**Hand-over: plush cat companion, after the visit to the gift-shop chain**

The chain wants a plush cat with an AI voice for people living alone and for families: a soft, legless fur cat for desk or lap that listens, answers with sound, feels a stroking hand and moves its head. They plan on 30,000 a year.

What they need:

- **Size at rest:** at most 280 mm long with the tail, 150 mm wide and 120 mm high. No more than 450 g.
- **Movement:** the head lifts by at least 20° and moves at least 20° to either side. A 40° sweep from side to side takes half a second at most.
- **Touch and sound:** it feels a hand on forehead, chin, shoulders and rump, and is heard while it lies on a table. No hard parts felt when stroked.
- **Running time:** 5 hours per charge. The software partner's play pattern averages 1.2 W.
- **Charging:** from any USB-C lead, with a plug grip of up to 12.35 x 6.5 mm.
- **Off means off:** microphone and movement go dead, whatever the software does.
- **Place:** indoors, 0 to 40 °C.
- **Rough hands:** 50 N upward on the face, or 2 N m twisting the head, breaks nothing. Eyes and nose stand the toy test's 90 N pull. The neck offers no gap to fingers or loose fibres. The battery is reached only with a tool.
- **Cleaning:** the fur comes off, but not in a child's hands.
- **Cost:** €24 ex works, for a shelf price of €89.

The maker is a mid-sized toy and small-appliance firm. It has machining, press, moulding and printing shops, sewing and cutting rooms and a board line, and the usual suppliers of castings, sheet metal, springs, foam, motors and cells.

---

## What a hand does to the neck

The neck is the hard part of this toy. I place the hard face 67.5 mm ahead of the nod axis, so 50 N upward gives 50 × 67.5 = 3.4 N m there. The moving head asks far less: an estimated 112 g, 42 mm ahead of the axis, is 0.046 N m. The structure must therefore carry the hand, and the motors only the head and the drag of the fur.

## Choices that shape the cat

| Question | Option | What settles it | Result |
|---|---|---|---|
| Sideways movement | turn about an upright axis | the cheek's rear edge, 55 mm out, moves 55 × sin 20° = 19 mm into the shoulder, and needs a gap that takes fingers | no |
| | twist about a lengthwise axis | the crease keeps its width | chosen |
| Head's support | on the twist servo's spline | bending of at least 3.4 N m on a 4.3 mm root is 430 MPa, too much for brass | no |
| | own bearings | the spline carries torque only | chosen |
| Drive | own gearbox | more tools and proving within €24 | no |
| | stock micro servo, 0.18 N m | bought ready, with position feedback | chosen |
| Energy | three AA NiMH cells | 7.2 Wh, but about 80 g | no |
| | 2 Ah lithium pouch cell | 7.4 Wh, 35 g, 10 mm thick | chosen |
| Padding | loose wadding | lighter, but shifts under the touch patches | no |
| | moulded foam | holds its shape | chosen |

The eyes stay fixed: moving them would add a drive that the cost aim cannot bear.

## Two crossing axes, carried by plastic

Twist and nod cross 48 mm above the table. A hollow 14 mm journal lies in two saddles of the lower shell, 25.5 mm apart, under screwed caps. With 50 N on the face, the rear saddle takes 50 × 82.5 / 25.5 = 162 N and the front cap 212 N. The cap's crown is 7.35 mm deep and about 3.75 mm wide. As a beam over 23 mm it sees 36 MPa; acetal yields at about 65. Ball bearings would cost more and gain nothing at this speed.

Ahead of the journal, a fork holds the nod servo between two cheeks. Shoulder screws in the cheeks carry the head's yoke. The nod's stops meet the yoke 17 mm from the axis with 3375 / 17 = 199 N, so each cheek is pulled by about 100 N, 7.9 mm off its middle. That gives some 47 MPa in a 3 x 12 mm section: too much for ABS, so the bracket is glass-filled nylon, which bears about 100 MPa when moist.

The twist's lugs land on walls in the shell at 29°, 4° past the working range.

## Letting the head give way

A servo that stalls at 0.18 N m cannot face 2 N m from a hand. On each axis a wound-up spring therefore pinches a finger on the servo's hub and a lug on the driven part between its legs. Wire of 1.1 mm, in five turns of 12 mm mean diameter, gives 78 N mm/rad. Wound by 70°, it holds to 0.095 N m. With the servo at one end of the twist and the head forced to the far stop, it adds 54° and reaches 0.168 N m. That is only 7% below stall, so the spread of springs and servos must be measured, and the winding eased if they overlap.

| Axis | Needs | Has |
|---|---|---|
| Nod, chin down | 0.046 less 0.033 from the balance spring = 0.013 N m, plus cloth | 0.06 N m steady |
| Nod, raised 25° | 0.042 less 0.024 = 0.018 N m, plus cloth | 0.06 N m steady |
| Twist, head raised | 0.112 × 9.81 × 0.018 × sin 25° = 0.008 N m, plus cloth | 0.06 N m steady |

The balance spring is 0.7 mm wire at 20 N mm/rad, wound by 95°. Without it the cloth would have only 0.014 N m.

## Low and heavy behind, so that it can look up

The journal reaches over the cell, and the twist servo lies above the main board. The cell's door is also the cat's foot, and its toe reaches forward to 9 mm behind the nod axis. This shortens the head's tipping lever to about 51 mm. The body, an estimated 228 g, has its middle some 40 mm behind the toe: 9.1 against 5.7 g m.

## Fur that passes over a big head

The padded core measures about 365 mm round, but the fold at the neck only about 215 mm. A cover with a closed neck could not come off. The zip therefore runs from the chin through the throat and round the belly, and leaves no closed ring. Its locking slider has no tab and opens with a pin.

Slack fur lies in a pleat at the crease. Under it a knit sleeve, clamped at the head and tied on the body's collar, closes the neck.

## Touch, sound and the off key

Four patches of metallised knit lie on the foam, right under the 1.5 mm fur. The 28 mm speaker faces down through the belly, and a channel in the foam leads the sound out through both flanks. The power key throws a latch that shuts down the regulator, and with it the microphone and the servo supply.

The USB-C socket sits in a niche low in the rump, 16.4 mm wide for the plug's grip and the charge lamp.

## Materials and processes at 30,000 a year

| Pieces | Material | Process | What it asks of the shape |
|---|---|---|---|
| Four shells, cradle, door, speaker cup, key cap | ABS | injection moulding | 1.3 mm shell walls, draft, saddles open to the joint |
| Neck bracket, saver hubs | PA6-GF30 | injection moulding | slides for the bracket's journal and fork |
| Yoke, bearing caps | acetal | injection moulding | they run dry on steel and nylon |
| Eyes; bezels and nose | acrylic; ABS | injection moulding | barbed stems on eyes and nose, between slides |
| Five body pads | foam | foamed in a shut mould | grooves on the core side of the head's and body's pads |
| Fur, sleeve, touch patches | fabric | stretched over forms; belly panels die cut | seams where a form can let go |
| Ear stiffeners, backing discs; cell pads, speaker gasket | felt; foam | die cut | flat |
| Saver and balance springs | spring steel | coiled | straight or kneed legs |
| Microphone boot | silicone | moulded | a stepped bore, open at the back for the pin |
| Three boards | FR-4 | etched, reflowed | screw holes over the shells' bosses |

Servos, cell, speaker, microphone, plugs, zip, lock washers, ties and screws are bought.

## Wires, building and service

Three wires to the nod servo and five to the head cross the neck through the collar in slack bows. Both bundles are tied to posts in the body, the head's also to one in the nape. All leads to the main board are plugged.

The lower shell is fitted first. The neck is built on the bench, laid into its saddles from above and capped. The upper shell, sleeve, nape and face follow, then the cell from below, and last the cover, sewn whole. For service, the zip frees the core, and the shells' screws are reached through holes in the foam. The door's two screws stay in the door.

## Check against the brief

| Target | Verdict |
|---|---|
| 280 x 150 x 120 mm | met: about 249 x 131 x 108 mm |
| 450 g | met by estimate: 340 g budgeted, about 390 g with the heavier foam |
| Lift 20°, 20° to either side | ranges met: 25° each; torque against the cloth to be tested |
| 40° in 0.5 s | 40 / 150 = 0.27 s at full speed; to be tested dressed |
| Touch, sound, soft feel | to be tested |
| 5 h at 1.2 W | not shown yet: 7.4 / 1.2 = 6.2 h at room temperature with a new cell, so converter losses and ageing may take 19%, to be worked out; near 0 °C to be tested |
| Any USB-C lead | grip met: niche 16.4 mm wide, open below, with 4 mm above the socket's middle for the grip's 3.25; for C-to-C leads the port board needs CC pull-down resistors, not in the model yet |
| Off means off | to be tested on the board: the latch is meant to cut both |
| 0 to 40 °C | open: pouch cells usually charge at 0 to 45 °C, which leaves 5 °C for warming under the foam; to be worked out and tested |
| 50 N on the face | to be tested: cap and fork hold by calculation, also at the muzzle, 83 mm out, with up to 23% more load; stresses in shell and screws are still to be worked out |
| 2 N m twist | to be tested: about 150 N falls on some 1 x 6 mm of ABS wall, 26 MPa |
| 90 N on eyes and nose | stems see about 8 MPa; washer and cloth to be tested |
| Closed neck | pleat and sleeve; to be tested |
| Battery needs a tool | met: two screws |
| Removable fur | mouth estimated at 450 mm round; to be tried, as is the locking slider against a child's hands |
| €24 | not costed: parts, sewing and assembly must be priced before release; stock servos, plain bearings and fixed eyes serve it |

I accept some weak spots. Foam weighs more than wadding. With the chin on the table a full twist lifts the chest, so the cat must raise its head first. There is no brake; whether gear friction alone holds the raised head's 0.018 N m must be measured. The cat charges lying on its belly, with its servos at rest.

design.py (build123d, millimetres) builds the pieces and their assembly, and ends with product, the parts list, where each made piece names the folder of its shop programs. Its other words: bodies: what moves as one, the first standing still; joins: how the copies of a body hold; joints: a tree, each at 0 in the pose drawn; stops: copies that meet at the end of a range; followers: pushed along until they touch; springs: their two ends; cables: drawn only; order: each copy with the way it comes from, and how far; show: about six seconds of the product at work; slings: cloth or cord fast to two bodies; in_place: wound, tied or threaded where it sits; yearly: how many are made in a year; spec: the ratings, loads, sizes and flows of such a product; drives: what moves each axis. Part 1 of 3:

FILE: design.py
"""Plush cat companion: a fur cover on foam pads, over a two-link ABS core with a twisting and nodding neck."""
from functools import cache
from math import copysign, cos, exp, hypot, pi, radians, sin, sqrt, tan, tanh

from build123d import *

# The face looks toward -y, +x is the cat's left, and y = 0 lies in the neck crease.

# ---------------------------------------------------------------- the fur's outside
FUR = 1.5  # backing and laid pile as one smooth layer
LINING = 1  # short plush in the ears
# centre (y, z) of the widest line; how full the shape is above and below it ("round"), and before and behind it ("plan"): 2 is an ellipse
# "dip": how far below the centre the pile's parting point lies, in degrees
HEAD = dict(centre=(-44, 45), width=127, front=36, back=53, top=101, bottom=0, round=(2.05, 3.1), plan=(2.5, 2.3), dip=6.6)
BODY = dict(centre=(50, 45), width=122, front=74, back=71, top=101, bottom=-3, round=(2.1, 3.9), plan=(2.5, 2.55), dip=-17)
FACE_SEAM, NAPE_SEAM, SHOULDER_SEAM = -40, -14, 8  # y of the seams
CREASE_BLEND = 7
# the pleat in the crease holds the cloth for a full nod and a full twist together: 55 mm between the seams at the throat, 63 beside it and 41 at the nape, a sixth more than they need
TUCK_Y, TUCK_GAP, TUCK_R, TUCK_RIM = -3, 2.4, 3.5, (38, (26, 2.2), (32, 2.2))  # the line of its fold
EYE_AT, EYE_SPLAY, EYE_LIFT = (23, -74.5, 53.5), 11, 5
NOSE_AT, NOSE_LIFT = (0, -83, 40.5), 6
EAR_AT, EAR_LEAN, EAR_TURN = (40.5, -39, 83), 35, 12
TAIL_AT, TAIL_DROOP = (0, 120, 22), 11  # the root, on the centre seam
EYE = Pos(EYE_AT) * Rot(0, 0, EYE_SPLAY) * Rot(90 - EYE_LIFT, 0, 0)
NOSE = Pos(NOSE_AT) * Rot(90 - NOSE_LIFT, 0, 0)
EAR_SEAT = Pos(EAR_AT) * Rot(0, EAR_LEAN, 0) * Rot(0, 0, EAR_TURN)
EAR = EAR_SEAT * Rot(90, 0, 0)
TAIL = Pos(TAIL_AT) * Rot(-90 - TAIL_DROOP, 0, 0)
# flat lands, drawn in or out by what is fixed there: place, half length, half width, width of the blend, most that the fur is drawn out
HEAD_SEATS = [(EYE, 10, 10, 13, 1), (NOSE, 5, 5, 10, 2.5), (EAR_SEAT * Pos(0, 5), 20, 10, 18, 1)]
BODY_SEATS = [(TAIL, 12, 12, 14, 6)]
# swells of the face: centre, half sizes, height
MUZZLE, WHISKER_PAD = ((0, -80, 39), (19, 30, 17), 2.6), ((15, -80, 28), (15, 30, 14), 1.4)
LIP_DART, CHEEK, TEMPLE = ((0, -76, 21), (3, 30, 14), -0.9), ((54, -60, 41), (22, 22, 25), 3.2), ((38, -62, 76), (26, 18, 20), -2)
CROWN = ((0, -44, 101), (15, 28, 20), 1.4)
HEAD_SWELLS = [MUZZLE, WHISKER_PAD, LIP_DART, CHEEK, TEMPLE, CROWN]
# half outlines from the top down, and (height, fullness) of the cushion before and behind them
EAR_OUTLINE, EAR_POLE = [(0, 28.5), (7, 26), (14, 17.5), (20, 6), (23, -5), (18, -17), (0, -22)], -3
EAR_FRONT, EAR_BACK = (6, 4), (18, 2)
CUP_OUTLINE, CUP_POLE = [(0, 21), (4.5, 18.5), (10, 10.5), (14.5, 1), (16, -6), (11, -13), (0, -15)], 3
CUP_DEPTH, CUP_FORWARD, LINING_EDGE, LINING_FOLD_R = (12, 2), 8.5, 5, 1.5
STIFFENER_T, STIFFENER_Z, STIFFENER_SCALE = 1, -6.3, 0.78
NOSE_OUTLINE = [(0, 3.9), (2.2, 4.4), (4.6, 3.7), (6, 1.6), (5.5, -0.4), (4.1, -1.1), (3.2, -1.7), (2.9, -3.1), (1.5, -4.5), (0, -4.6)]
NOSE_CROWN, NOSE_EDGE, NOSE_GROOVE = (3.3, 2.3), 1, (0.4, 0.3)  # a fine groove runs down the middle of the lower lobe
NOSTRIL_AT, NOSTRIL_SIZE, NOSTRIL_SLANT = (3.6, -1.5), (3.4, 1.2), 40  # a notch under each wing
TAIL_ROOT_R, TAIL_BALL_R, TAIL_BEND_R, TAIL_CURL, TAIL_LENGTH = 12, 17, 18, 70, 46  # it lies curled to the cat's left; length to the ball's centre
EYE_D, PUPIL_D, IRIS_H, IRIS_FLOOR, PUPIL_H = 20.4, 17, 2.4, 1, 5.6
STEM_D, STEM_L, STEM_CORE = 5, 9, 1.8  # safety-eye stem, from the fur's face
BARB_PITCH, BARB_H, BARBS = 1.5, 0.4, 4
DISC_D, DISC_T, LOCK_D, LOCK_T = 13, 1, 12, 2  # felt disc and lock washer behind the fur
ZIP_W, ZIP_TAPE_T, ZIP_T = 6, 0.5, 0.8  # from the chin along the throat and round the belly, so that the cover opens wide and has no closed ring at the neck
KEY_WINDOW_D, PORT_WINDOW_X, PORT_WINDOW_D = 13, -21.5, 18  # openings in the belly for the key, and in the rump for the plug and the lamp
SOUND_HOLES, SOUND_HOLE_D = [(x, y) for x in (10, 17) for y in (72, 79, 86)], 4  # under the speaker
SLEEVE_T, SLEEVE_SQUEEZED, SLEEVE_WAIST = 0.7, 0.5, (35.5, (25.5, 2.3), (26, 2.3))  # knit boot round the neck, inside the pleat
SLEEVE_FOLDS, SLEEVE_THROAT = [(-16, 0), (-10, 6.5), (-3, 0), (5, 6.5), (12, 0)], 0.35  # y and height of its folds, which are so much deeper at the throat
SLEEVE_FLARE, SLEEVE_END = (-1, 9.5), 14.5  # where it turns from oval to round; its hem
ELECTRODE_T = 0.3  # patches of metallised cloth on the pads, right under the fur: limits in x, y and z
ELECTRODES = {"brow": ((-24, 24), (-200, -46), (72, 200)), "chin": ((-28, 28), (-200, -46), (8, 27)), "shoulder": ((-36, 36), (29, 56), (60, 200)), "rump": ((-36, 36), (61, 98), (60, 200))}
BROW_LEAD, CHIN_LEAD, LEADS_ASIDE, LEAD_HOLE_D, BACK_HOLE_D = 54, -40, 14, 6, 9  # where their leads come in: degrees above and beside the nose; holes that pass the plugs

# ---------------------------------------------------------------- the core
AXIS_Z = 48  # the twist axis (along y) and the nod axis (along x) cross at y = 0
TWIST, NOD_UP, NOD_DOWN, OVERRUN = 25, 25, 10, 4  # the hard stops lie this far past each end of a range
WALL, RIB, DRAFT, SHELL_DRAFT, SHUT_OFF = 1.3, 1.1, 0.6, 1.5, 4
LIP_H, LIP_T, LIP_GAP = 2, 1.2, 0.15  # a skirt on one shell laps over the rim of the other
BOSS_D, PILOT_D, PILOT_DEPTH, CLEAR_D, WELL_D = 4.2, 1.6, 8, 2.4, 4.6  # for 2 mm thread-forming screws
# rim of a pair of shells: half width, then (reach, fullness) to either side; a shell's profile: depth, fullness, depth of its flat floor
BODY_PLANE, BODY_RIM = Plane((0, 58, AXIS_Z)), (50, (45, 3.5), (53, 2.55))
UPPER, LOWER = (44, 2.2, 41), (46, 4.5, 41)
HEAD_PLANE, HEAD_RIM = Plane((0, *HEAD["centre"]), x_dir=(1, 0, 0), z_dir=(0, -1, 0)), (53, (36, 3), (46, 2))
FACE, NAPE = (25, 2.4, 23.5), (44, 2.3, 28.4)
BELLY_Z, CROWN_Z = AXIS_Z - LOWER[2], AXIS_Z + UPPER[2]
FLOOR_Z = BELLY_Z + WALL
HEAD_Y = HEAD_PLANE.origin.Y
FACE_Y, NAPE_Y, CHEST_Y = HEAD_Y - FACE[2], HEAD_Y + NAPE[2], BODY_PLANE.origin.Y - BODY_RIM[1][0]
BODY_SCREWS, BODY_WELL_Z = [(-36, 25), (36, 25), (-41, 79), (41, 79)], 34
HEAD_SCREWS, HEAD_WELL = [(-33, 21), (33, 21), (-35, -19), (35, -19)], 14  # on the head's parting plane
BROW = HEAD_PLANE.location * Rot(-45, 0, 0) * Pos(0, 17, 35.2)  # flats, over which the foam is deeper
CHIN = HEAD_PLANE.location * Rot(45, 0, 0) * Pos(0, -8.5, 29.6)
STEM_HOLE_D, PAD_HOLE_D, DRIVER_HOLE_D = 8, 15, 5.5
MIC_Z, MIC_D, MIC_H, MIC_PORT, BOOT_D, BOOT_LIP = 56, 6, 2.7, 2, 8, 2.2
BOOT_H = BOOT_LIP + MIC_H
PAD_Y, CHEST_RIM, PAD_WINDOW_W, PAD_WINDOW_Y = 20, (47.5, (38, 3), (35.5, 2.1)), 66, 96  # no padding in the crease
PAD_HOLLOW, PAD_RIB, PAD_PITCH, GROOVE_FLOOR, GROOVE_END = 0.89, 6, 23, 10, 106  # grooves in the pads, out to this share of their size
DUCT_W, DUCT_Z = 24, 13  # a channel in the belly pad leads the sound out through both flanks, above the table
COLLAR_R, COLLAR_Y, COLLAR_BEAD, COLLAR_BACK = 32.5, 9.5, 0.9, 33  # both body shells end in a beaded collar, on which the sleeve is tied
HARNESS_X, HARNESS_HOLE_D, HARNESS_Z = -14, 9, 65  # where the head's cable crosses the neck
TIE_POST_D, TIE_LOOP, TIE_T, TIE_W, TIE_HEAD = 3, 5.6, 1, 2.5, (5, 3.6, 4.7)  # a cable tie takes the pull on either side of the neck

# micro servo, about its output, from the underside of its ears
SERVO_L, SERVO_W, SERVO_UP, SERVO_DOWN, SERVO_AXIS = 22.8, 12.2, 6.8, 15.9, 6.1
SERVO_EARS, SERVO_EAR_T, SERVO_PITCH, SERVO_COLLAR_D, SERVO_COLLAR_H = 32.3, 2.5, 27.8, 11.6, 4
SPLINE_D, SPLINE_H, SPLINE_TEETH, SPLINE_TOOTH, SPLINE_TAP, SERVO_LEAD_Z, SERVO_HOLE_D = 4.8, 3, 21, 0.25, 4, -11.9, 2
SPLINE_TOP = SERVO_UP + SERVO_COLLAR_H + SPLINE_H
SPLINE = [Vector(SPLINE_D / 2 - k % 2 * SPLINE_TOOTH, 0).rotate(Axis.Z, k * 180 / SPLINE_TEETH) for k in range(2 * SPLINE_TEETH)]
SERVO_MID = SERVO_AXIS - SERVO_L / 2
SERVO_HOLES = (SERVO_MID - SERVO_PITCH / 2, SERVO_MID + SERVO_PITCH / 2)
SERVO_PLAY, SPLINE_PRESS = 0.35, 0.04  # round the case; of the hub on the spline
# Servo saver, on both axes: the crossed legs of a wound-up spring pinch a finger of the hub and a lug of the driven link. It passes 0.095 N m unmoved,
# gives way to a hand with 0.17 N m at the most, and finds its place again. The lug floats between the legs, so the spline takes no side load or thrust from the link.
HUB_FOOT, HUB_FLANGE, HUB_SEAT, HUB_TOP, HUB_D, HUB_BORE, HUB_GAP = 11.3, 12.8, 15, 20.8, 10.2, 7, 0.7
HUB_ROOT_R, SAVER_FLOAT = 0.4, 0.25  # at the roots of the finger and the drum; between the flange and the spring
SAVER_WIRE, SAVER_R, SAVER_TURNS, SAVER_PITCH, SAVER_KNEE, SAVER_SPLAY, SAVER_LEG, SAVER_WOUND = 1.1, 6, 5, 1.2, 1.5, 10, 4.7, 70
SAVER_Z, SAVER_FINGER, SAVER_LUG, SAVER_PINCH = HUB_FLANGE + SAVER_FLOAT + SAVER_WIRE / 2, (7.5, 9.3), (10, 12.5), 0.1
NOD_LUG_R = 9.8  # the yoke's lug stands closer to its finger, which stops the yoke where the pivot screws go in
LUG_FLARE, LUG_FLARE_Z = 1.5, (20, 22)  # the lug flares at 45 degrees behind the spring's outer leg, and so keeps it on the finger
# balance spring: it bears 0.033 N m of the head's 0.05, and so leaves the nod servo its torque for the cloth
BALANCE_WIRE, BALANCE_R, BALANCE_TURNS, BALANCE_PITCH, BALANCE_SPLAY, BALANCE_WOUND = 0.7, 4.5, 4, 0.75, (12, 45), 95
JOURNAL_D, JOURNAL_BORE, JOURNAL_PLAY, END_PLAY = 14, 10, 0.3, 0.3  # its two bearings keep a hand's force off the twist servo
CAP_Y, CAP_X, CAP_T, CAP_END_D, CAP_EAR, CAP_H = (15, 40.5), 11.5, 4, 6.8, 10, 14.5  # a screwed cap closes each bearing
SPIGOT_H, SPIGOT_PLAY, CAP_SCREW_L = 3, 0.15, 14  # the bosses rise into its feet
BULKHEAD_T, BULKHEAD_END_Z, BUTTRESS_TOP = 1.5, 26, [(62, 21), (44, 29.5), (42, 38)]
LUG_Y, LUG_L, LUG_T, LUG_REACH, STOP_T = 23, 6, 4, 14, 2  # the twist's stop lugs, and the walls that they land on
SHOULDER_D, SHOULDER_T, SHOULDER_Y = 17, 2.2, (CAP_Y[0] - CAP_T / 2 - END_PLAY, CAP_Y[1] + CAP_T / 2 + END_PLAY)  # take a push and a pull on the head
JOURNAL_END = SHOULDER_Y[1] + SHOULDER_T
FORK_Y, FORK_T, FORK_OUTLINE = 7.2, 3.2, [(-22, -7), (-8, -22), (6, -22), (24, -12), (24, 7), (8, 13), (-8, 13), (-22, 7)]  # the fork's back
CHEEK_X, CHEEK_T, CHEEK_H, TRUNNION_D, TRUNNION_X = 19, 3, 12, 7.4, 26.5  # its two cheeks carry the head, and the nod servo only turns it
GUSSET_T, GUSSET_TOP, GUSSET_FOOT, NOD_LANDS = 4, 6, -23, (15.5, 18.5)  # the nod's stops meet the yoke this far from the axis
PIVOT_D, PIVOT_L, PIVOT_THREAD, PIVOT_THREAD_L, PIVOT_PILOT, PIVOT_HEAD, PIVOT_PLAY = 4, 5.5, 2.5, 5, 2.1, (6.5, 1.8), 0.25  # shoulder screw
YOKE_W, YOKE_T, YOKE_ARM, YOKE_ARM_W, YOKE_TIP, YOKE_TONGUE = 22, 2.5, 3.2, 14, 5, (13, 39)
YOKE_Y, ARM_X = NAPE_Y + SLEEVE_SQUEEZED, TRUNNION_X + END_PLAY
PIVOT_X = ARM_X + YOKE_ARM + END_PLAY
YOKE_SCREWS = (-ARM_X - BOSS_D / 2, ARM_X + BOSS_D / 2)
YOKE_PEGS, PEG_D = [(-14, -7), (12, -7)], 3  # uneven, so that the head goes on one way only
NAPE_RIBS = [(-25.4, 6), (-5.5, 8), (1.5, 8), (25.4, 6)]  # beside the screws and behind the stops: x, height
NAPE_POST, NAPE_POST_H = (HARNESS_X, HARNESS_Z + 7), 10
EARS_Y = JOURNAL_END + HUB_GAP + HUB_TOP
CRADLE_Z, CRADLE_T, CRADLE_W, CRADLE_X, CRADLE_POST = 38, 2, 8, 41, 6
CRADLE_Y = EARS_Y - SERVO_EAR_T - CRADLE_W / 2
DOOR_X, DOOR_BOSS_Z, MAST_TOP, TIE_Z = 33.5, 16, 57, 53  # the door's bosses run on as masts for the cable ties
TWIST_SERVO = Pos(0, EARS_Y, AXIS_Z) * Rot(90, 0, 0)
NECK = Pos(0, 0, AXIS_Z)
IN_FORK = Location(Plane((SERVO_EAR_T, 0, 0), x_dir=(0, 0, 1), z_dir=(-1, 0, 0)))
NOD_SERVO = NECK * IN_FORK
SAVERS = [TWIST_SERVO * Rot(0, 0, 90), NOD_SERVO * Rot(0, 0, -90)]

FOAM_T, FOAM_SQUEEZED = 3, 2.1  # the cell's pads and the speaker's gasket, free and fitted
CELL_L, CELL_W, CELL_T, CELL_BOARD, CELL_X, CELL_Y = 52, 34, 10, 4, -3.5, 44  # 103450 pouch cell
BAY, HATCH, PLATE = (60.6, 36), (15, 42.5), 1.6  # the cell's bay opens in the belly; its roof is open beyond this x and y, under the cell's socket
CELL_PAD_X, CELL_PAD_SHAPE, CELL_RIB = -7, (30, 20, 2), 5
DOOR_TOE_Y, DOOR_TOE_W = 9, 44  # the door's toe keeps the cat from tipping when its chin leaves the table
RETAINER_D, RETAINER_T = 4.4, 0.5  # keeps each screw in the door
DOOR_SEAT = BELLY_Z - PLATE - RETAINER_T - 0.1
CELL_Z = FUR + WALL + FOAM_SQUEEZED
ROOF_Z = CELL_Z + CELL_T + FOAM_SQUEEZED
SPEAKER_AT, SPEAKER_D, SPEAKER_H, SPEAKER_RIM, SPEAKER_RIM_H = (13, 81), 28, 5, 2, 1.1
GASKET_D, GASKET_BORE, GRILLE_D, GRILLE_PITCH = 30, 24, 3, 5.1
CHAMBER_Z, CHAMBER_LUG, CHAMBER_TURN, CHAMBER_WIRE_X, CHAMBER_HOLE_D = 18, 18.2, -45, -8.4, 7.4  # the hole passes the speaker's plug
SPEAKER_Z = FLOOR_Z + FOAM_SQUEEZED
BOARD_T, BOARD_HOLE = 1.2, 2.2
MAIN_AT, MAIN_SIZE, MAIN_R = (0, 69, 31), (74, 48), 5
MAIN_HOLES = [(-33, -12), (33, -12), (-32, 18), (32, 18)]
PORT_AT, PORT_SIZE, PORT_R, PORT_Z = (-18, 83.5), (22, 29), 2, 17  # its parts face the floor, and its socket the rear
PORT_HOLES, KEY_AT, PORT_WIRES, PORT_WIRE_PITCH = [(-7.5, 11), (7.5, -11)], (-2.5, -4), (8.3, -0.5), 3.6
USB_SIZE, USB_L, USB_NOSE, USB_PLAY = (8.94, 3.26), 7.3, 1.3, 0.4  # USB Type-C receptacle, mouth 8.34 x 2.56; its nose lies in the shell's wall
USB_AT, LAMP_AT, LAMP_WINDOW_D = (2, PORT_SIZE[1] / 2 + USB_NOSE), (9, 12), 2
USB_Y, USB_Z = PORT_AT[1] + USB_AT[1], PORT_Z - USB_SIZE[1] / 2
NICHE_W, NICHE_TOP, NICHE_WALL = 16.4, USB_Z + 4, 1.2  # room for a USB Type-C plug's grip of 12.35 x 6.5, and for the lamp beside it
HEAD_BOARD_Z, HEAD_BOARD_SIZE, HEAD_BOARD_R, HEAD_BOARD_HOLES = 50, (36, 26), 3, [(-14, 2), (14, 0)]
KEY_D, KEY_FLANGE_D, KEY_POST_D, KEY_PLAY, KEY_TRAVEL, SWITCH_H = 6, 8, 1.6, 0.3, 0.25, 4.3
KEY_PROUD = KEY_PLAY + KEY_TRAVEL  # pressed, it is flush, and the shell takes the finger
KEY_BACK = PORT_Z - SWITCH_H - KEY_PLAY - FLOOR_Z
MAIN = Pos(MAIN_AT)
PORT = Pos(*PORT_AT, PORT_Z + BOARD_T) * Rot(0, 180, 0)
HEAD_BOARD = Pos(0, FACE_Y + WALL + BOOT_H, HEAD_BOARD_Z) * Rot(-90, 0, 0)
# keyed headers: pitch, length beyond the outer pins, width, height, height of the plug in it
XH, PH, PICO = (2.5, 4.9, 5.8, 7, 9.8), (2, 3.9, 4.5, 6, 8), (1.25, 3, 3.2, 4.2, 5.7)
# kind, pins, x, y, turn; the cell's socket hangs under the main board, over the bay
HEAD_SOCKETS = {"neck": (PICO, 5, -10, -9.5, 0), "brow": (PICO, 2, 13, -9.5, 0), "chin": (PICO, 2, 13, 9.5, 180)}
SOCKETS = {"cell": (XH, 3, 23.5, -19, 180), "port": (PH, 4, 32.5, 2, 90), "nod": (PH, 3, 12.5, -19.5, 0), "twist": (PH, 3, -13.5, -19.5, 0),
           "speaker": (PH, 2, -32.5, 4, 90), "head": (PICO, 5, -25, -20.5, 0), "back": (PICO, 2, -25, -1.5, 0), **HEAD_SOCKETS}

UP, DOWN = (Align.CENTER, Align.CENTER, Align.MIN), (Align.CENTER, Align.CENTER, Align.MAX)


# ---------------------------------------------------------------- sculpted bodies
def dot(a, b):
    return sum(p * q for p, q in zip(a, b))


def steps(rings):
    """Angles from pole to pole."""
    return [pi * (i + 0.5) / rings for i in range(rings)]


def turns(points):
    """Angles once round, starting low on the right side."""
    return [2 * pi * (j / points - 0.375) for j in range(points)]


def sculpted(sizes, seats, swells):
    """A loaf, the same left and right, with its swells and flat lands: gives the reach from its centre in a direction."""
    centre = (0, *sizes["centre"])
    lands = [([tuple(v) for v in (Plane(at).origin - Vector(centre), Plane(at).x_dir, Plane(at).y_dir, Plane(at).z_dir)], *rest) for at, *rest in seats]

    def reach(way):
        d = (abs(way[0]), *way[1:])
        n, m = sizes["round"][d[2] < 0], sizes["plan"][d[1] > 0]
        long, high = sizes["back" if d[1] > 0 else "front"], sizes["bottom" if d[2] < 0 else "top"] - centre[2]
        r = (((2 * d[0] / sizes["width"]) ** m + abs(d[1] / long) ** m) ** (n / m) + abs(d[2] / high) ** n) ** (-1 / n)
        x, y, z = (c + r * k for c, k in zip(centre, d))
        r += sum(h * exp(-sum(((a - b) / w) ** 2 for a, b, w in zip((side * x, y, z), at, size))) for at, size, h in swells for side in ((1, -1) if at[0] else (1,)))
        for (at, across, up, out), length, width, blend, pull in lands:
            if dot(d, out) > 0.3:
                flat = dot(at, out) / dot(d, out)
                off = [flat * k - o for k, o in zip(d, at)]
                t = min(max(hypot(max(abs(dot(off, across)) - length + width, 0), dot(off, up)) - width, 0) / blend, 1)
                r += (flat - r if flat < r else pull * tanh((flat - r) / pull)) * (1 - t * t * (3 - 2 * t))
        return r

    return reach


HEAD_REACH, BODY_REACH = sculpted(HEAD, HEAD_SEATS, HEAD_SWELLS), sculpted(BODY, BODY_SEATS, ())


@cache
def loaf(name, rings, points):
    """Rings of points from nose to tail on the head or the body."""
    sizes, reach = {"head": (HEAD, HEAD_REACH), "body": (BODY, BODY_REACH)}[name]
    ways = [[Vector(sin(u) * cos(v), -cos(u), sin(u) * sin(v)).rotate(Axis.X, sizes["dip"]) for v in turns(points)] for u in steps(rings)]
    return [[Vector(0, *sizes["centre"]) + way * reach(tuple(way)) for way in row] for row in ways]


def girth(sizes, reach, y, v):
    """How far a loaf's skin lies from its long axis, at y and at the angle v round it."""
    inside, outside = 0, sizes["width"]
    for _ in range(16):
        r = (inside + outside) / 2
        spot = (r * cos(v), y - sizes["centre"][0], r * sin(v))
        far = hypot(*spot)
        inside, outside = (r, outside) if far < reach([k / far for k in spot]) else (inside, r)
    return inside


def under_fur(sizes, reach, rise, aside):
    """The point of a loaf, so many degrees above and beside its nose, that lies behind an electrode."""
    way = Vector(0, -1, 0).rotate(Axis.Z, aside).rotate(Axis.X, -rise)
    return Vector(0, *sizes["centre"]) + way * (reach(tuple(way)) - FUR - ELECTRODE_T)


def round_rim(rim, v):
    """The point at the angle v on a rim: half width, then (reach, fullness) to either side."""
    reach, n = rim[2] if sin(v) > 0 else rim[1]
    r = (abs(cos(v)) ** n + abs(sin(v)) ** n) ** (-1 / n)
    return Vector(rim[0] * r * cos(v), reach * r * sin(v))


def rim_reach(rim, v):
    """How far a rim lies from its centre in the direction v."""
    reach, n = rim[2] if sin(v) > 0 else rim[1]
    return (abs(cos(v) / rim[0]) ** n + abs(sin(v) / reach) ** n) ** (-1 / n)


def pleat(v):
    """Points from the head to the body at the angle v round the neck: over a round shoulder into the pleat, round its fold and out again."""
    def skin(y):
        a, b = girth(HEAD, HEAD_REACH, y, v), girth(BODY, BODY_REACH, y, v)
        return Vector(y, max(a, b) + max(CREASE_BLEND - abs(a - b), 0) ** 2 / (4 * CREASE_BLEND))

    def flank(side):
        half, fold = TUCK_GAP / 2, Vector(TUCK_Y, rim_reach(TUCK_RIM, v) + TUCK_GAP / 2)
        corner, top = skin(TUCK_Y + side * half), skin(TUCK_Y + side * (half + TUCK_R))
        brink, foot = corner - Vector(0, TUCK_R), fold + Vector(side * half, 0)
        return [*[fold + Vector(0, -half).rotate(Axis.Z, side * a) for a in (0, 45)], *[foot + (brink - foot) * t for t in (0, 0.16, 0.38, 0.62, 0.84)],
                *[brink * (1 - t) ** 2 + corner * 2 * t * (1 - t) + top * t * t for t in (0, 0.25, 0.5, 0.75, 1)], *[skin(top.X + side * k) for k in (2, 4.5, 7, 9.5, 12, 14.5)]]

    return [Vector(p.Y * cos(v), p.X, HEAD["centre"][1] + p.Y * sin(v)) for p in flank(-1)[:0:-1] + flank(1)]


@cache
def crease(points=64):
    """Rings of points where the head runs into the body."""
    return [list(row) for row in zip(*[pleat(v) for v in turns(points)])]


def eased(t):
    return (1 - cos(pi * min(max(t, 0), 1))) / 2


def bellows(rings=41):
    """Rings of points on the neck's sleeve: oval round the yoke and round on the collar, with a fold to either side of the pleat."""
    def spot(y, v):
        flare = eased((y - SLEEVE_FLARE[0]) / (SLEEVE_FLARE[1] - SLEEVE_FLARE[0]))
        r = rim_reach(SLEEVE_WAIST, v) * (1 - flare) + (COLLAR_R + SLEEVE_T) * flare
        r += (1 + SLEEVE_THROAT * eased(-2 * sin(v))) * sum((h1 - h0) * eased((y - y0) / (y1 - y0)) for (y0, h0), (y1, h1) in zip(SLEEVE_FOLDS, SLEEVE_FOLDS[1:]))
        return Vector(r * cos(v), y, AXIS_Z + r * sin(v))

    return [[spot(NAPE_Y - 3 + k * (SLEEVE_END - NAPE_Y + 6) / (rings - 1), v) for v in turns(32)] for k in range(rings)]


def closed_outline(half):
    return Edge.make_spline([*half, *[(-x, y) for x, y in half[-2:0:-1]]], periodic=True)


def cushion(half, pole, front, back, rings=24, points=48):
    """Rings of points on a cushion: an outline that draws in toward its pole as it rises before and behind."""
    rim = closed_outline(half)
    spots, grid = [rim.position_at((0.375 - j / points) % 1) for j in range(points)], []
    for u in steps(rings):
        high, n = front if u < pi / 2 else back
        r = (sin(u) ** n + abs(cos(u)) ** n) ** (-1 / n)
        grid.append([Vector(p.X * r * sin(u), pole + (p.Y - pole) * r * sin(u), high * r * cos(u)) for p in spots])
    return grid


def club(rings=40, points=32):
    """Rings of points on the tail: a root along z that curls toward +x and swells to a ball."""
    start, end, grid = -TAIL_ROOT_R - 4, TAIL_LENGTH + TAIL_BALL_R, []
    for u in steps(rings):
        s = (start + end) / 2 - (end - start) / 2 * cos(u)
        if s < start + TAIL_ROOT_R:
            r = sqrt(TAIL_ROOT_R ** 2 - (s - start - TAIL_ROOT_R) ** 2)
        elif s > TAIL_LENGTH:
            r = sqrt(TAIL_BALL_R ** 2 - (s - TAIL_LENGTH) ** 2)
        else:
            r = TAIL_ROOT_R + (TAIL_BALL_R - TAIL_ROOT_R) * sin(pi / 2 * max(s, 0) / TAIL_LENGTH) ** 2
        a = min(max(s, 0) / TAIL_BEND_R, radians(TAIL_CURL))
        past = s - a * TAIL_BEND_R
        x, z = TAIL_BEND_R * (1 - cos(a)) + past * sin(a), TAIL_BEND_R * sin(a) + past * cos(a)
        grid.append([Vector(x + r * cos(v) * cos(a), -r * sin(v), z - r * cos(v) * sin(a)) for v in turns(points)])
    return grid


def ring(spots):
    return Wire([Edge.make_spline(spots, periodic=True, parameters=list(range(len(spots) + 1)))])


def lofted(grid, inset, poles=True):
    """The solid through rings of points, moved inward square to its skin by inset."""
    count, wires = len(grid[0]), []
    over = count // 2 if poles else 0  # past a pole lies the far side of the same ring
    padded = [grid[0][over:] + grid[0][:over], *grid, grid[-1][over:] + grid[-1][:over]]
    for before, here, after in zip(padded, grid, padded[2:]):
        spots = [p - (b - a).cross(here[(j + 1) % count] - here[j - 1]).normalized() * inset for j, (a, p, b) in enumerate(zip(before, here, after))]
        if here is grid[0] or here is grid[-1]:  # the end rings lie flat
            normal = (spots[0] - spots[count // 2]).cross(spots[count // 4] - spots[-count // 4]).normalized()
            middle = sum(spots, Vector()) / count
            spots = [p - normal * (p - middle).dot(normal) for p in spots]
        wires.append(ring(spots))
    return Solid.make_loft(wires)


@cache
def head(inset=0):
    return lofted(loaf("head", 44, 96), inset)


@cache
def body(inset=0):
    return lofted(loaf("body", 40, 56), inset)


@cache
def neck(inset=0):
    return lofted(crease(), inset, poles=False) & zone(y=(NAPE_SEAM - 2, SHOULDER_SEAM + 2), z=(inset, 200))


@cache
def sleeve(inset=0):
    return lofted(bellows(), inset, poles=False) & zone(y=(NAPE_Y + inset, 200))


@cache
def ear(inset=0):
    return lofted(cushion(EAR_OUTLINE, EAR_POLE, EAR_FRONT, EAR_BACK), inset)


@cache
def ear_cup(inset=0):
    return Pos(0, 0, CUP_FORWARD) * lofted(cushion(CUP_OUTLINE, CUP_POLE, CUP_DEPTH, CUP_DEPTH), inset)


@cache
def tail(inset=0):
    return lofted(club(), inset)


def zone(x=(-200, 200), y=(-200, 200), z=(-200, 200)):
    """A block between these limits."""
    return Solid.make_box(x[1] - x[0], y[1] - y[0], z[1] - z[0], Plane((x[0], y[0], z[0])))


def oval(rim, inset=0.0, z=0.0, size=1.0, slope=0.0):
    """A rim's outline at height z, scaled by size, and inset by a wall that leans as size changes by slope a millimetre."""
    def drawn_in(e):
        return e * size - inset * hypot(1, e * slope)

    smaller = (drawn_in(rim[0]), *[(drawn_in(reach), n) for reach, n in rim[1:]])
    return ring([round_rim(smaller, v) + (0, 0, z) for v in turns(32)])


@cache
def tub(rim, profile, side, inset):
    """Half a core, from its rim on z = 0 to its flat floor. With an inset it is the room inside, which runs on past the rim."""
    depth, full, floor = profile

    def size(h):
        return (1 - (max(h, 0) / depth) ** full) ** (1 / full) - tan(radians(SHELL_DRAFT)) * h / rim[0]

    start = -LIP_H - 1 if inset else 0
    levels = [start + (floor - inset - start) * sin(k / 13 * 1.2) / sin(1.2) for k in range(14)]
    return Solid.make_loft([oval(rim, inset, side * h, size(h), (size(h + 0.01) - size(h)) / 0.01) for h in levels])


def lower_core(inset=0):
    return BODY_PLANE.location * tub(BODY_RIM, LOWER, -1, inset)


def upper_core(inset=0):
    return BODY_PLANE.location * tub(BODY_RIM, UPPER, 1, inset)


def nape_core(inset=0):
    return HEAD_PLANE.location * tub(HEAD_RIM, NAPE, -1, inset)


@cache
def face_core(inset=0):
    return (HEAD_PLANE.location * tub(HEAD_RIM, FACE, 1, inset)).cut(*(flat * zone((-45, 45), (-30, 30), (-inset, 20)) for flat in (BROW, CHIN)))


def peg(d, tip, root):
    """A round post along z with draft: d across at z = tip, wider toward z = root."""
    way = copysign(1, root - tip)
    return Solid.make_cone(d / 2, d / 2 + abs(root - tip) * tan(radians(DRAFT)), abs(root - tip), Plane((0, 0, tip), z_dir=(0, 0, way)))


def fin(length, width, tip, root, r=0.0, draft=DRAFT):
    """A rib or block along z with draft: length by width at z = tip, larger toward z = root."""
    grow, rims = abs(root - tip) * tan(radians(draft)), []
    for z, more in ((tip, 0), (root, grow)):
        rim = Wire.make_rect(length + 2 * more, width + 2 * more)
        rims.append(Pos(0, 0, z) * (rim.fillet_2d(r + more, rim.vertices()) if r else rim))
    return Solid.make_loft(rims, ruled=True)


def other_side(at):
    """The same place on the cat's right, for a piece that is symmetric in itself."""
    origin, across, out = (Vector(-v.X, v.Y, v.Z) for v in (Plane(at).origin, Plane(at).x_dir, Plane(at).z_dir))
    return Location(Plane(origin, x_dir=-across, z_dir=out))


EYES, EARS = [EYE, other_side(EYE)], [EAR, other_side(EAR)]
STEMS = [*EYES, NOSE]
CHAMBER_SCREWS = [(SPEAKER_AT[0] + s * CHAMBER_LUG * cos(radians(CHAMBER_TURN)), SPEAKER_AT[1] + s * CHAMBER_LUG * sin(radians(CHAMBER_TURN))) for s in (1, -1)]
CRADLE_SCREWS, DOOR_SCREWS = [(s * CRADLE_X, CRADLE_Y) for s in (1, -1)], [(s * DOOR_X, CAP_Y[1]) for s in (1, -1)]
MAIN_SCREWS = [(MAIN_AT[0] + x, MAIN_AT[1] + y) for x, y in MAIN_HOLES]
*PORT_SCREWS, USB_XY, KEY_XY, LAMP_XY, PORT_WIRES_XY = [(PORT_AT[0] - x, PORT_AT[1] + y) for x, y in (*PORT_HOLES, USB_AT, KEY_AT, LAMP_AT, PORT_WIRES)]
CAP_SCREWS = [(s * CAP_X, y) for y in CAP_Y for s in (1, -1)]
FLOOR_BOSSES = [(CAP_SCREWS, AXIS_Z + SPIGOT_H), (BODY_SCREWS, BODY_WELL_Z), (CRADLE_SCREWS, CRADLE_Z), (MAIN_SCREWS, MAIN_AT[2]), (CHAMBER_SCREWS, CHAMBER_Z), (PORT_SCREWS, PORT_Z)]
FACE_LEADS = [under_fur(HEAD, HEAD_REACH, rise, LEADS_ASIDE) for rise in (BROW_LEAD, CHIN_LEAD)]
BACK_LEAD_Y = (ELECTRODES["shoulder"][1][1] + ELECTRODES["rump"][1][0]) / 2
# holes in the sleeve's end, as x, z and diameter: for the yoke's bosses, for its pegs and for the cable
SLEEVE_HOLES = [*[(x, AXIS_Z, BOSS_D + 0.3) for x in YOKE_SCREWS], *[(x, AXIS_Z + z, PEG_D + 0.5) for x, z in YOKE_PEGS], (HARNESS_X, HARNESS_Z, HARNESS_HOLE_D)]


def make_face_fur():
    with BuildPart() as fur:
        add(head())
        add(head(FUR), mode=Mode.SUBTRACT)
        add(zone(y=(-200, FACE_SEAM)), mode=Mode.INTERSECT)
        with Locations(*STEMS):
            Cylinder(STEM_D / 2, 4 * FUR, mode=Mode.SUBTRACT)
    return fur.part


@cache
def make_left_nape_fur():
    with BuildPart() as fur:
        add(head())
        add(zone((0, 200), (FACE_SEAM, NAPE_SEAM)), mode=Mode.INTERSECT)
        add(head(FUR), mode=Mode.SUBTRACT)
    return fur.part


def make_right_nape_fur():
    return mirror(make_left_nape_fur(), about=Plane.YZ)


@cache
def make_left_neck_fur():
    with BuildPart() as fur:
        add(neck())
        add(zone((0, 200), (NAPE_SEAM, SHOULDER_SEAM)), mode=Mode.INTERSECT)
        add(neck(FUR), mode=Mode.SUBTRACT)
    return fur.part


def make_right_neck_fur():
    return mirror(make_left_neck_fur(), about=Plane.YZ)


@cache
def make_left_body_fur():
    with BuildPart() as fur:
        add(body())
        add(zone((0, 200), (SHOULDER_SEAM, 200), (FUR, 200)), mode=Mode.INTERSECT)
        add(body(FUR), mode=Mode.SUBTRACT)
    return fur.part


def make_right_body_fur():
    with BuildPart() as fur:
        add(mirror(make_left_body_fur(), about=Plane.YZ, mode=Mode.PRIVATE))
        with BuildSketch(Plane.XZ.offset(-USB_Y)), Locations((PORT_WINDOW_X, USB_Z)):
            Circle(PORT_WINDOW_D / 2)
        extrude(amount=-30, mode=Mode.SUBTRACT)
    return fur.part


def belly_rim(inset):
    """The rim of the belly's flat, inset from its seam."""
    z, n = BODY["centre"][1], BODY["round"][1]
    size = (1 - ((z - FUR) / (z - BODY["bottom"])) ** n) ** (1 / n)
    half, front, back = (reach * size - FUR - inset for reach in (BODY["width"] / 2, BODY["front"], BODY["back"]))
    return half, (front, BODY["plan"][0]), (back, BODY["plan"][1])


def belly(inset):
    return Solid.extrude(Pos(0, BODY["centre"][0]) * Face(oval(belly_rim(inset))), (0, 0, FUR)) & zone(y=(SHOULDER_SEAM, 200))


def zip_band(width, low=0, high=FUR):
    """A band along the zip's way in the belly: from the throat in an S to the left flank, round the rump and forward on the right."""
    rim, y = belly_rim(ZIP_W / 2), BODY["centre"][0]
    bend = rim[0] / 2
    with BuildPart() as band:
        with BuildSketch(Plane.XY.offset(low)):
            with BuildLine():
                Line((0, SHOULDER_SEAM - 2), (0, y - 2 * bend))
                RadiusArc((0, y - 2 * bend), (bend, y - bend), bend)
                RadiusArc((bend, y - bend), (2 * bend, y), -bend)
                Spline([round_rim(rim, radians(a)) + (0, y) for a in range(0, 241, 12)], tangents=((0, 1), (1, -0.8)))
            trace(line_width=width)
        extrude(amount=high - low, dir=(0, 0, 1))
        add(zone(y=(SHOULDER_SEAM, 200)), mode=Mode.INTERSECT)
    return band.part


def make_belly_fur():  # the flap
    with BuildPart() as fur:
        add(max((belly(ZIP_W / 2) - zip_band(ZIP_W)).solids(), key=lambda part: part.volume))
        with BuildSketch():
            with Locations(KEY_XY):
                Circle(KEY_WINDOW_D / 2)
            with Locations(*SOUND_HOLES):
                Circle(SOUND_HOLE_D / 2)
        extrude(amount=FUR, mode=Mode.SUBTRACT)
    return fur.part


def make_chest_fur():  # the gusset beside the zip's bend
    with BuildPart() as fur:
        add(belly(0))
        add(zone((0, 200), (0, BODY["centre"][0] - 2 * ZIP_W)), mode=Mode.INTERSECT)
        add(zip_band(ZIP_W), mode=Mode.SUBTRACT)
    return fur.solids().sort_by(Axis.Y)[0]


def ear_form():
    return ear(FUR) - ear_cup(-FUR)


def make_outer_ear():
    with BuildPart() as fur:
        add(ear())
        add(ear_cup(), mode=Mode.SUBTRACT)
        add(zone(y=(0, 200)), mode=Mode.INTERSECT)
        add(ear_form(), mode=Mode.SUBTRACT)
    return fur.part


def ear_hollow(inset, front):
    with BuildPart() as hollow:
        add(ear_cup(inset))
        add(zone(y=(inset, 200), z=(-200, front)), mode=Mode.INTERSECT)
        fillet(hollow.faces().filter_by(Axis.Y)[0].edges().filter_by(GeomType.BSPLINE), LINING_FOLD_R + LINING - inset)
    return hollow.part


def lining_form():
    return ear_hollow(LINING, CUP_FORWARD - 0.5)


def make_inner_ear():
    with BuildPart() as plush:
        add(ear_hollow(0, LINING_EDGE))
        add(lining_form(), mode=Mode.SUBTRACT)
    return plush.part


def make_ear_stiffener():
    outline = closed_outline([(x * STIFFENER_SCALE, y * STIFFENER_SCALE) for x, y in EAR_OUTLINE])
    with BuildPart() as felt:
        extrude(Face(Wire([outline])), amount=STIFFENER_T, dir=(0, 0, 1))
        add(zone(y=(0, 200)), mode=Mode.INTERSECT)
    return felt.part


@cache
def make_lower_tail_fur():
    with BuildPart() as fur:
        add(tail())
        add(zone(y=(0, 200), z=(0, 200)), mode=Mode.INTERSECT)
        add(tail(FUR), mode=Mode.SUBTRACT)
    return fur.part


def make_upper_tail_fur():
    return mirror(make_lower_tail_fur(), about=Plane.XZ)


def make_neck_sleeve():
    """Its closed end is clamped between the yoke and the nape shell, and its hem is tied behind the collar's bead."""
    with BuildPart() as knit:
        add(sleeve())
        add(zone(y=(-200, SLEEVE_END)), mode=Mode.INTERSECT)
        add(sleeve(SLEEVE_T), mode=Mode.SUBTRACT)
        with BuildSketch(Plane.XZ.offset(-NAPE_Y)):
            for x, z, d in SLEEVE_HOLES:
                with Locations((x, z)):
                    Circle(d / 2)
        extrude(amount=-SLEEVE_T, mode=Mode.SUBTRACT)
    return knit.part


def throat(inset):
    """Points (y, z) behind the seam from the chin through the pleat, down to the belly."""
    chin = [Vector(y, HEAD["centre"][1] - girth(HEAD, HEAD_REACH, y, -pi / 2)) for y in range(FACE_SEAM - 3, NAPE_SEAM - 4, 3)]
    line = chin + [Vector(p.Y, max(p.Z, 0)) for p in pleat(-pi / 2) if NAPE_SEAM - 4 < p.Y < SHOULDER_SEAM - 1] + [Vector(SHOULDER_SEAM + k, -ZIP_T) for k in (0, 2, 4)]
    spots = [p + (b - a).normalized().rotate(Axis.Z, 90) * inset for a, p, b in zip(line, line[1:], line[2:])]
    return spots[:1] + [p for a, p in zip(spots, spots[1:]) if (p - a).length > ZIP_T]


def make_zip():
    outer, inner = throat(FUR - 0.1), throat(FUR - 0.1 + ZIP_T)
    with BuildPart() as zip_:
        with BuildSketch(Plane.YZ):  # along the throat it lies behind the fur
            with BuildLine():
                Spline(outer)
                Spline(inner)
                Line(outer[0], inner[0])
                Line(outer[-1], inner[-1])
            make_face()
        extrude(amount=ZIP_W / 2 - 0.3, both=True)
        add(zip_band(ZIP_W, FUR - ZIP_TAPE_T))
        add(zip_band(ZIP_W - 2, 0.3, FUR - ZIP_TAPE_T))  # the coils
        add(zip_band(ZIP_W - 0.6, 0.1, FUR - ZIP_TAPE_T) & zone((-200, -2 * ZIP_W), (0, SHOULDER_SEAM + 7)))  # the slider
    return zip_.part


def electrode(name, skin):
    with BuildPart() as cloth:
        add(skin(FUR))
        add(zone(*ELECTRODES[name]), mode=Mode.INTERSECT)
        add(skin(FUR + ELECTRODE_T), mode=Mode.SUBTRACT)
    return cloth.part


def make_brow_electrode():
    return electrode("brow", head)


def make_chin_electrode():
    return electrode("chin", head)


def make_shoulder_electrode():
    return electrode("shoulder", body)


def make_rump_electrode():
    return electrode("rump", body)


def stem_xz():
    """Where the stems of eyes and nose meet the face shell."""
    ends = [(at * Pos(0, 0, -STEM_L + 2)).position for at in STEMS]
    return [(round(p.X, 1), round(p.Z, 1)) for p in ends]


def chest_opening(inset=0):
    """The body's pads leave the chest and the collar bare."""
    return NECK * Rot(90, 0, 0) * Solid.extrude(Face(oval(CHEST_RIM, inset, 1)), (0, 0, -BODY_RIM[1][0]))


def shrunk(skin, sizes, share=PAD_HOLLOW):
    return skin(FUR).scale(share, about=(0, *sizes["centre"]))


@cache
def head_grooves():
    ribs = [zone(x=(k * PAD_PITCH - PAD_RIB / 2, k * PAD_PITCH + PAD_RIB / 2)) for k in (-1, 0, 1)]
    return (shrunk(head, HEAD) & zone(x=(PAD_RIB / 2 - 2 * PAD_PITCH, 2 * PAD_PITCH - PAD_RIB / 2))).cut(*ribs)


@cache
def body_grooves():
    ribs = [zone(y=(PAD_Y + k * PAD_PITCH if k else -200, PAD_Y + k * PAD_PITCH + PAD_RIB)) for k in range(4)]
    return shrunk(body, BODY, PAD_HOLLOW + 0.035).cut(*ribs)

def make_face_pad():
    with BuildPart() as pad:
        add(head(FUR))
        add(zone(y=(-200, HEAD_Y)), mode=Mode.INTERSECT)
        add(head_grooves(), mode=Mode.SUBTRACT)
        add(face_core(), mode=Mode.SUBTRACT)
        add(skirt(HEAD_PLANE, HEAD_RIM), mode=Mode.SUBTRACT)
        with BuildSketch(Plane.XZ):
            with Locations(*stem_xz()):
                Circle(PAD_HOLE_D / 2)
            with Locations((0, MIC_Z)):
                Circle(BOOT_D / 2)
            with Locations(*[(p.X, p.Z) for p in FACE_LEADS]):
                Circle(LEAD_HOLE_D / 2)
            with Locations(*[(x, HEAD["centre"][1] + z) for x, z in HEAD_SCREWS]):
                Circle(DRIVER_HOLE_D / 2)
        extrude(amount=100, mode=Mode.SUBTRACT)
    return pad.part


def make_nape_pad():
    with BuildPart() as pad:
        add(head(FUR))
        add(zone(y=(HEAD_Y, NAPE_Y)), mode=Mode.INTERSECT)
        add(head_grooves(), mode=Mode.SUBTRACT)
        add(nape_core(), mode=Mode.SUBTRACT)
        add(skirt(HEAD_PLANE, HEAD_RIM), mode=Mode.SUBTRACT)
    return pad.part


def make_back_pad():
    with BuildPart() as pad:
        add(body(FUR))
        add(zone(y=(PAD_Y, 200), z=(AXIS_Z, 200)), mode=Mode.INTERSECT)
        add(body_grooves(), mode=Mode.SUBTRACT)
        add(upper_core(), mode=Mode.SUBTRACT)
        add(skirt(BODY_PLANE, BODY_RIM), mode=Mode.SUBTRACT)
        add(chest_opening(), mode=Mode.SUBTRACT)
        with BuildSketch():
            with Locations(*BODY_SCREWS):
                Circle(DRIVER_HOLE_D / 2)
            with Locations((0, BACK_LEAD_Y)):
                Circle(BACK_HOLE_D / 2)
        extrude(amount=200, mode=Mode.SUBTRACT)
    return pad.part


def belly_channels():
    """Open below: one across for the sound, and one from the rear for the plug."""
    with BuildPart() as channels:
        with BuildSketch(Plane.YZ), Locations((SPEAKER_AT[1], 0)):
            RectangleRounded(DUCT_W, 2 * DUCT_Z, 4)
        extrude(amount=100, both=True)
        with BuildSketch(Plane.XZ.offset(-SPEAKER_AT[1])), Locations((PORT_WINDOW_X, 0)):
            SlotCenterToCenter(2 * USB_Z, PORT_WINDOW_D, rotation=90)
        extrude(amount=-100)
    return channels.part


def make_belly_pad():
    with BuildPart() as pad:
        add(body(FUR))
        add(zone(y=(PAD_Y, 200), z=(FUR, AXIS_Z)), mode=Mode.INTERSECT)
        add(body_grooves() & zone(y=(0, GROOVE_END), z=(GROOVE_FLOOR, 200)), mode=Mode.SUBTRACT)
        add(lower_core(), mode=Mode.SUBTRACT)
        add(skirt(BODY_PLANE, BODY_RIM), mode=Mode.SUBTRACT)
        add(chest_opening(), mode=Mode.SUBTRACT)
        with BuildSketch():  # open over the door, the grille and the key
            RectangleRounded(PAD_WINDOW_W, 2 * PAD_WINDOW_Y, 14)
            with Locations(*DOOR_SCREWS):
                Circle(WELL_D / 2 + RIB + 1)
        extrude(amount=AXIS_Z / 2, mode=Mode.SUBTRACT)
        add(belly_channels(), mode=Mode.SUBTRACT)
    return pad.part


def make_tail_pad():
    with BuildPart() as pad:
        add(tail(FUR))
        add(zone(z=(0, 200)), mode=Mode.INTERSECT)
    return pad.part


# ---------------------------------------------------------------- eyes and nose
def stem(top):
    """A pin with a row of barbs, behind one of which the lock washer catches."""
    barbs = [spot for k in range(BARBS) for z in [k * BARB_PITCH - STEM_L] for spot in ((STEM_D / 2 - BARB_H, z), (STEM_D / 2, z + BARB_PITCH - 0.2), (STEM_D / 2, z + BARB_PITCH))]
    with BuildPart() as pin:
        with BuildSketch(Plane.XZ):
            Polygon((0, -STEM_L), *barbs[:-1], (STEM_D / 2, top), (0, top), align=None)
        revolve(axis=Axis.Z)
    return pin.part


def stem_bore(top, wider=0):
    return peg(STEM_CORE + wider, top, -STEM_L - 1)


def make_eye():
    with BuildPart() as eye:
        with BuildSketch(Plane.XZ):
            with BuildLine():
                Polyline((0, PUPIL_H), (0, IRIS_FLOOR), (PUPIL_D / 2, IRIS_FLOOR), (PUPIL_D / 2 - 0.05, IRIS_H))
                TangentArc((0, PUPIL_H), (PUPIL_D / 2 - 0.05, IRIS_H), tangent=(1, 0))
            make_face()
        revolve(axis=Axis.Z)
        add(stem(IRIS_FLOOR))
        add(stem_bore(IRIS_FLOOR - 0.5), mode=Mode.SUBTRACT)
    return eye.part


def make_eye_bezel():
    """The dished ring under the eye's dome, which holds the pile down round it."""
    bore, seat = STEM_D / 2 + 0.1, PUPIL_D / 2 + 0.08
    with BuildPart() as bezel:
        with BuildSketch(Plane.XZ):
            with BuildLine():
                Polyline((seat + 0.04, IRIS_H), (seat, IRIS_FLOOR), (bore, IRIS_FLOOR), (bore, 0), (EYE_D / 2, 0), (EYE_D / 2 - 0.04, IRIS_FLOOR))
                TangentArc((seat + 0.04, IRIS_H), (EYE_D / 2 - 0.04, IRIS_FLOOR), tangent=(1, 0))
            make_face()
        revolve(axis=Axis.Z)
    return bezel.part


def make_nose():
    crown, (width, depth) = Pos(0, 0, NOSE_EDGE) * lofted(cushion(NOSE_OUTLINE, 0.5, NOSE_CROWN, NOSE_CROWN, 16, 64), 0), NOSE_GROOVE
    with BuildPart() as nose:
        add(crown)
        add(zone((-width / 2, width / 2), (-10, -width)) - Pos(0, depth, -depth / 2) * crown, mode=Mode.SUBTRACT)
        add(zone(z=(0, 200)), mode=Mode.INTERSECT)
        with Locations(*[Pos(s * NOSTRIL_AT[0], NOSTRIL_AT[1]) * Rot(0, 0, -s * NOSTRIL_SLANT) for s in (1, -1)]):
            add(fin(*NOSTRIL_SIZE, NOSE_EDGE + 0.3, 8, 0.55), mode=Mode.SUBTRACT)
        add(stem(0))
        add(stem_bore(NOSE_EDGE + 1.5), mode=Mode.SUBTRACT)
    return nose.part


def make_backing_disc():
    with BuildPart() as disc:
        Cylinder(DISC_D / 2, DISC_T, align=UP)
        Hole(STEM_D / 2)
    return disc.part


def make_lock_washer():
    with BuildPart() as washer:
        with BuildSketch(Plane.XZ):  # a dish whose tongues spring over the barbs
            lip = STEM_D / 2 - BARB_H + 0.03
            Polygon((lip, 0), (lip + 0.8, 0), (LOCK_D / 2, LOCK_T - 0.8), (LOCK_D / 2, LOCK_T), (LOCK_D / 2 - 1, LOCK_T), (lip + 0.2, 0.6), align=None)
        revolve(axis=Axis.Z)
        with PolarLocations(0, 2, angular_range=180):
            Box(LOCK_D - 2.4, 0.4, 2 * LOCK_T, mode=Mode.SUBTRACT)
    return washer.part


# ---------------------------------------------------------------- core shells
def skirt(plane, rim, more=0):
    """The band round a shell's rim, as a full disc."""
    return Solid.extrude(plane * Face(oval(rim, -LIP_GAP - LIP_T - more, -LIP_H)), plane.z_dir * (LIP_H + WALL + more))


def rebate(plane, rim):
    """Room in the skirt for the other shell's rim."""
    return Solid.extrude(plane * Face(oval(rim, -LIP_GAP)), plane.z_dir * -2 * LIP_H)


def pilot(depth=PILOT_DEPTH):
    """A drafted hole for a thread-forming screw, down from z = 0."""
    return peg(PILOT_D - 2 * depth * tan(radians(DRAFT)), -depth, 0)


def along_neck(d, start, end):
    return Solid.make_cylinder(d / 2, end - start, Plane((0, start, AXIS_Z), z_dir=(0, 1, 0)))


def collar(low, high):
    """The part between these heights of the beaded collar, as a full body."""
    with BuildPart() as whole:
        with BuildSketch(Plane.XY.offset(AXIS_Z)):
            bead = COLLAR_R + COLLAR_BEAD
            Polygon((0, COLLAR_Y), (COLLAR_R - WALL - 0.5, COLLAR_Y), (bead, COLLAR_Y + 0.15), (bead, COLLAR_Y + 0.7), (COLLAR_R, COLLAR_Y + 1.3), (COLLAR_R, COLLAR_BACK), (0, COLLAR_BACK), align=None)
        revolve(axis=Axis((0, 0, AXIS_Z), (0, 1, 0)))
        add(zone(z=(low, high)), mode=Mode.INTERSECT)
    return whole.part


def collar_bore(start=0, more=0):
    return along_neck(2 * (COLLAR_R - WALL + more), start, COLLAR_BACK + 1)


def journal_bore():
    return along_neck(JOURNAL_D + JOURNAL_PLAY, 0, JOURNAL_END)


def bulkhead(y, end_z):
    """A wall across the body with a saddle for the journal; its top falls to end_z at the sides."""
    with BuildPart() as wall:
        with BuildSketch(Plane.XZ.offset(-y)):
            half = [(DOOR_X, 0), (DOOR_X, end_z), (CAP_X + CAP_END_D / 2, AXIS_Z)]
            Polygon(*half, *[(-x, z) for x, z in half[::-1]], align=None)
        extrude(amount=2 * BULKHEAD_T, both=True)
        add(Pos(0, y) * fin(4 * DOOR_X, BULKHEAD_T, AXIS_Z, 0), mode=Mode.INTERSECT)
    return wall.part


def twist_stop(side):
    """A wall from one bulkhead to the other, whose top slopes as the lug's face does when it lands."""
    wall = Pos(side * CAP_X, sum(CAP_Y) / 2) * fin(STOP_T, CAP_Y[1] - CAP_Y[0], AXIS_Z, 0)
    return wall - NECK * Rot(0, side * (TWIST + OVERRUN), 0) * zone(z=(-LUG_T / 2, 200))


def buttress(side):
    """A rib from the rear saddle back over the roof of the cell's bay, which passes under the main board."""
    with BuildPart() as rib:
        with BuildSketch(Plane.YZ):
            Polygon((CAP_Y[1], ROOF_Z), (CELL_Y + BAY[1] / 2 + WALL / 2, ROOF_Z), *BUTTRESS_TOP, (CAP_Y[1], BUTTRESS_TOP[-1][1]), align=None)
        extrude(amount=2 * CAP_X, both=True)
        add(Pos(side * CAP_X, CELL_Y) * fin(RIB, 3 * BAY[1], BUTTRESS_TOP[-1][1], 0), mode=Mode.INTERSECT)
    return rib.part


def bay(more, tip, root=0):
    return Pos(0, CELL_Y) * fin(BAY[0] + 2 * more, BAY[1] + 2 * more, tip, root, 2 + more)


def niche(more=0):
    """A recess in the rump, open below, at whose back the socket's mouth lies flush."""
    depth, x = 30, PORT_WINDOW_X
    block = Pos(x, USB_Y + depth / 2) * fin(NICHE_W + 2 * more, depth + 2 * more, NICHE_TOP + more, 0, 1 + more)
    return Pos(0, (NICHE_TOP - USB_Z) * tan(radians(DRAFT)) * (1 if not more else 3)) * block


def port_openings(past=1):
    """Through the niche's back: for the socket's nose, and for the lamp."""
    with BuildPart() as openings:
        with BuildSketch(Plane.XZ.offset(NICHE_WALL + 0.1 - USB_Y)):
            with Locations((USB_XY[0], USB_Z)):
                SlotOverall(*[v + USB_PLAY for v in USB_SIZE])
            with Locations((LAMP_XY[0], PORT_Z - LAMP_WINDOW_D / 2)):
                Circle(LAMP_WINDOW_D / 2)
        extrude(amount=-NICHE_WALL - past)
    return openings.solids()


def make_lower_shell():
    with BuildPart() as fittings:  # all that stands on the floor
        add([bay(WALL, ROOF_Z + WALL), niche(NICHE_WALL), bulkhead(CAP_Y[0], AXIS_Z - LIP_H), bulkhead(CAP_Y[1], BULKHEAD_END_Z), twist_stop(1), twist_stop(-1), buttress(1), buttress(-1)])
        with Locations(SPEAKER_AT):
            add(peg(GASKET_D + 2 * RIB, FLOOR_Z + 3.5, 0))
            add(peg(GASKET_D + 0.2, 0, AXIS_Z), mode=Mode.SUBTRACT)
        for spots, top in FLOOR_BOSSES:
            with Locations(*spots):
                add(peg(BOSS_D, top, 0))
        with Locations(*DOOR_SCREWS):
            add([peg(BOSS_D + 0.8, DOOR_BOSS_Z, 0), peg(TIE_POST_D, MAST_TOP, 0)])
    with BuildPart() as shell:
        add(lower_core())
        add(collar(0, AXIS_Z))
        add(lower_core(WALL) + collar_bore() - fittings.part, mode=Mode.SUBTRACT)
        add(fittings.part & zone(y=(COLLAR_Y, 200), z=(AXIS_Z, 200)))
        add([journal_bore(), niche(), *port_openings()], mode=Mode.SUBTRACT)
        add(bay(0, ROOF_Z + 2 * WALL) & (zone(z=(0, ROOF_Z)) + zone((HATCH[0], 200), (HATCH[1], 200))), mode=Mode.SUBTRACT)
        for spots, top in FLOOR_BOSSES:
            with Locations(*[(x, y, top) for x, y in spots]):
                add(pilot(min(PILOT_DEPTH, top - FLOOR_Z - 0.2)), mode=Mode.SUBTRACT)
        with Locations(*[Pos(x, y, BELLY_Z) * Rot(180, 0, 0) for x, y in DOOR_SCREWS]):
            add(pilot(PILOT_DEPTH - 1), mode=Mode.SUBTRACT)
        with BuildSketch(Plane.XY.offset(BELLY_Z)):
            with Locations(SPEAKER_AT):
                for k in range(3):
                    with PolarLocations(k * GRILLE_PITCH, 7 * k or 1):
                        Circle(GRILLE_D / 2)
            with Locations(KEY_XY):
                Circle(KEY_D / 2 + 0.2)
        extrude(amount=WALL, mode=Mode.SUBTRACT)
    return shell.part


def make_upper_shell():
    with BuildPart() as shell:
        add(upper_core())
        add(skirt(BODY_PLANE, BODY_RIM))
        add([rebate(BODY_PLANE, BODY_RIM), zone((-COLLAR_R - 0.4, COLLAR_R + 0.4), (0, COLLAR_BACK), (0, AXIS_Z))], mode=Mode.SUBTRACT)
        add(collar(AXIS_Z, 200))
        add(upper_core(WALL), mode=Mode.SUBTRACT)
        add(collar_bore(), mode=Mode.SUBTRACT)
        for spot in BODY_SCREWS:  # wells, which carry the screws down to the lower shell's bosses
            well = Pos(spot) * peg(WELL_D + 2 * RIB, BODY_WELL_Z, CROWN_Z)
            add((well & upper_core(WALL / 2)) + (well & zone(z=(0, AXIS_Z))))
        with Locations(*BODY_SCREWS):
            add(peg(WELL_D, BODY_WELL_Z + PLATE, CROWN_Z), mode=Mode.SUBTRACT)
            Cylinder(CLEAR_D / 2, AXIS_Z, align=UP, mode=Mode.SUBTRACT)
        with Locations((0, BACK_LEAD_Y, CROWN_Z)):
            Hole(BACK_HOLE_D / 2, 2 * WALL)
    return shell.part


NAPE_TIE_POST = Pos(NAPE_POST[0], NAPE_Y - WALL, NAPE_POST[1]) * Rot(90, 0, 0)
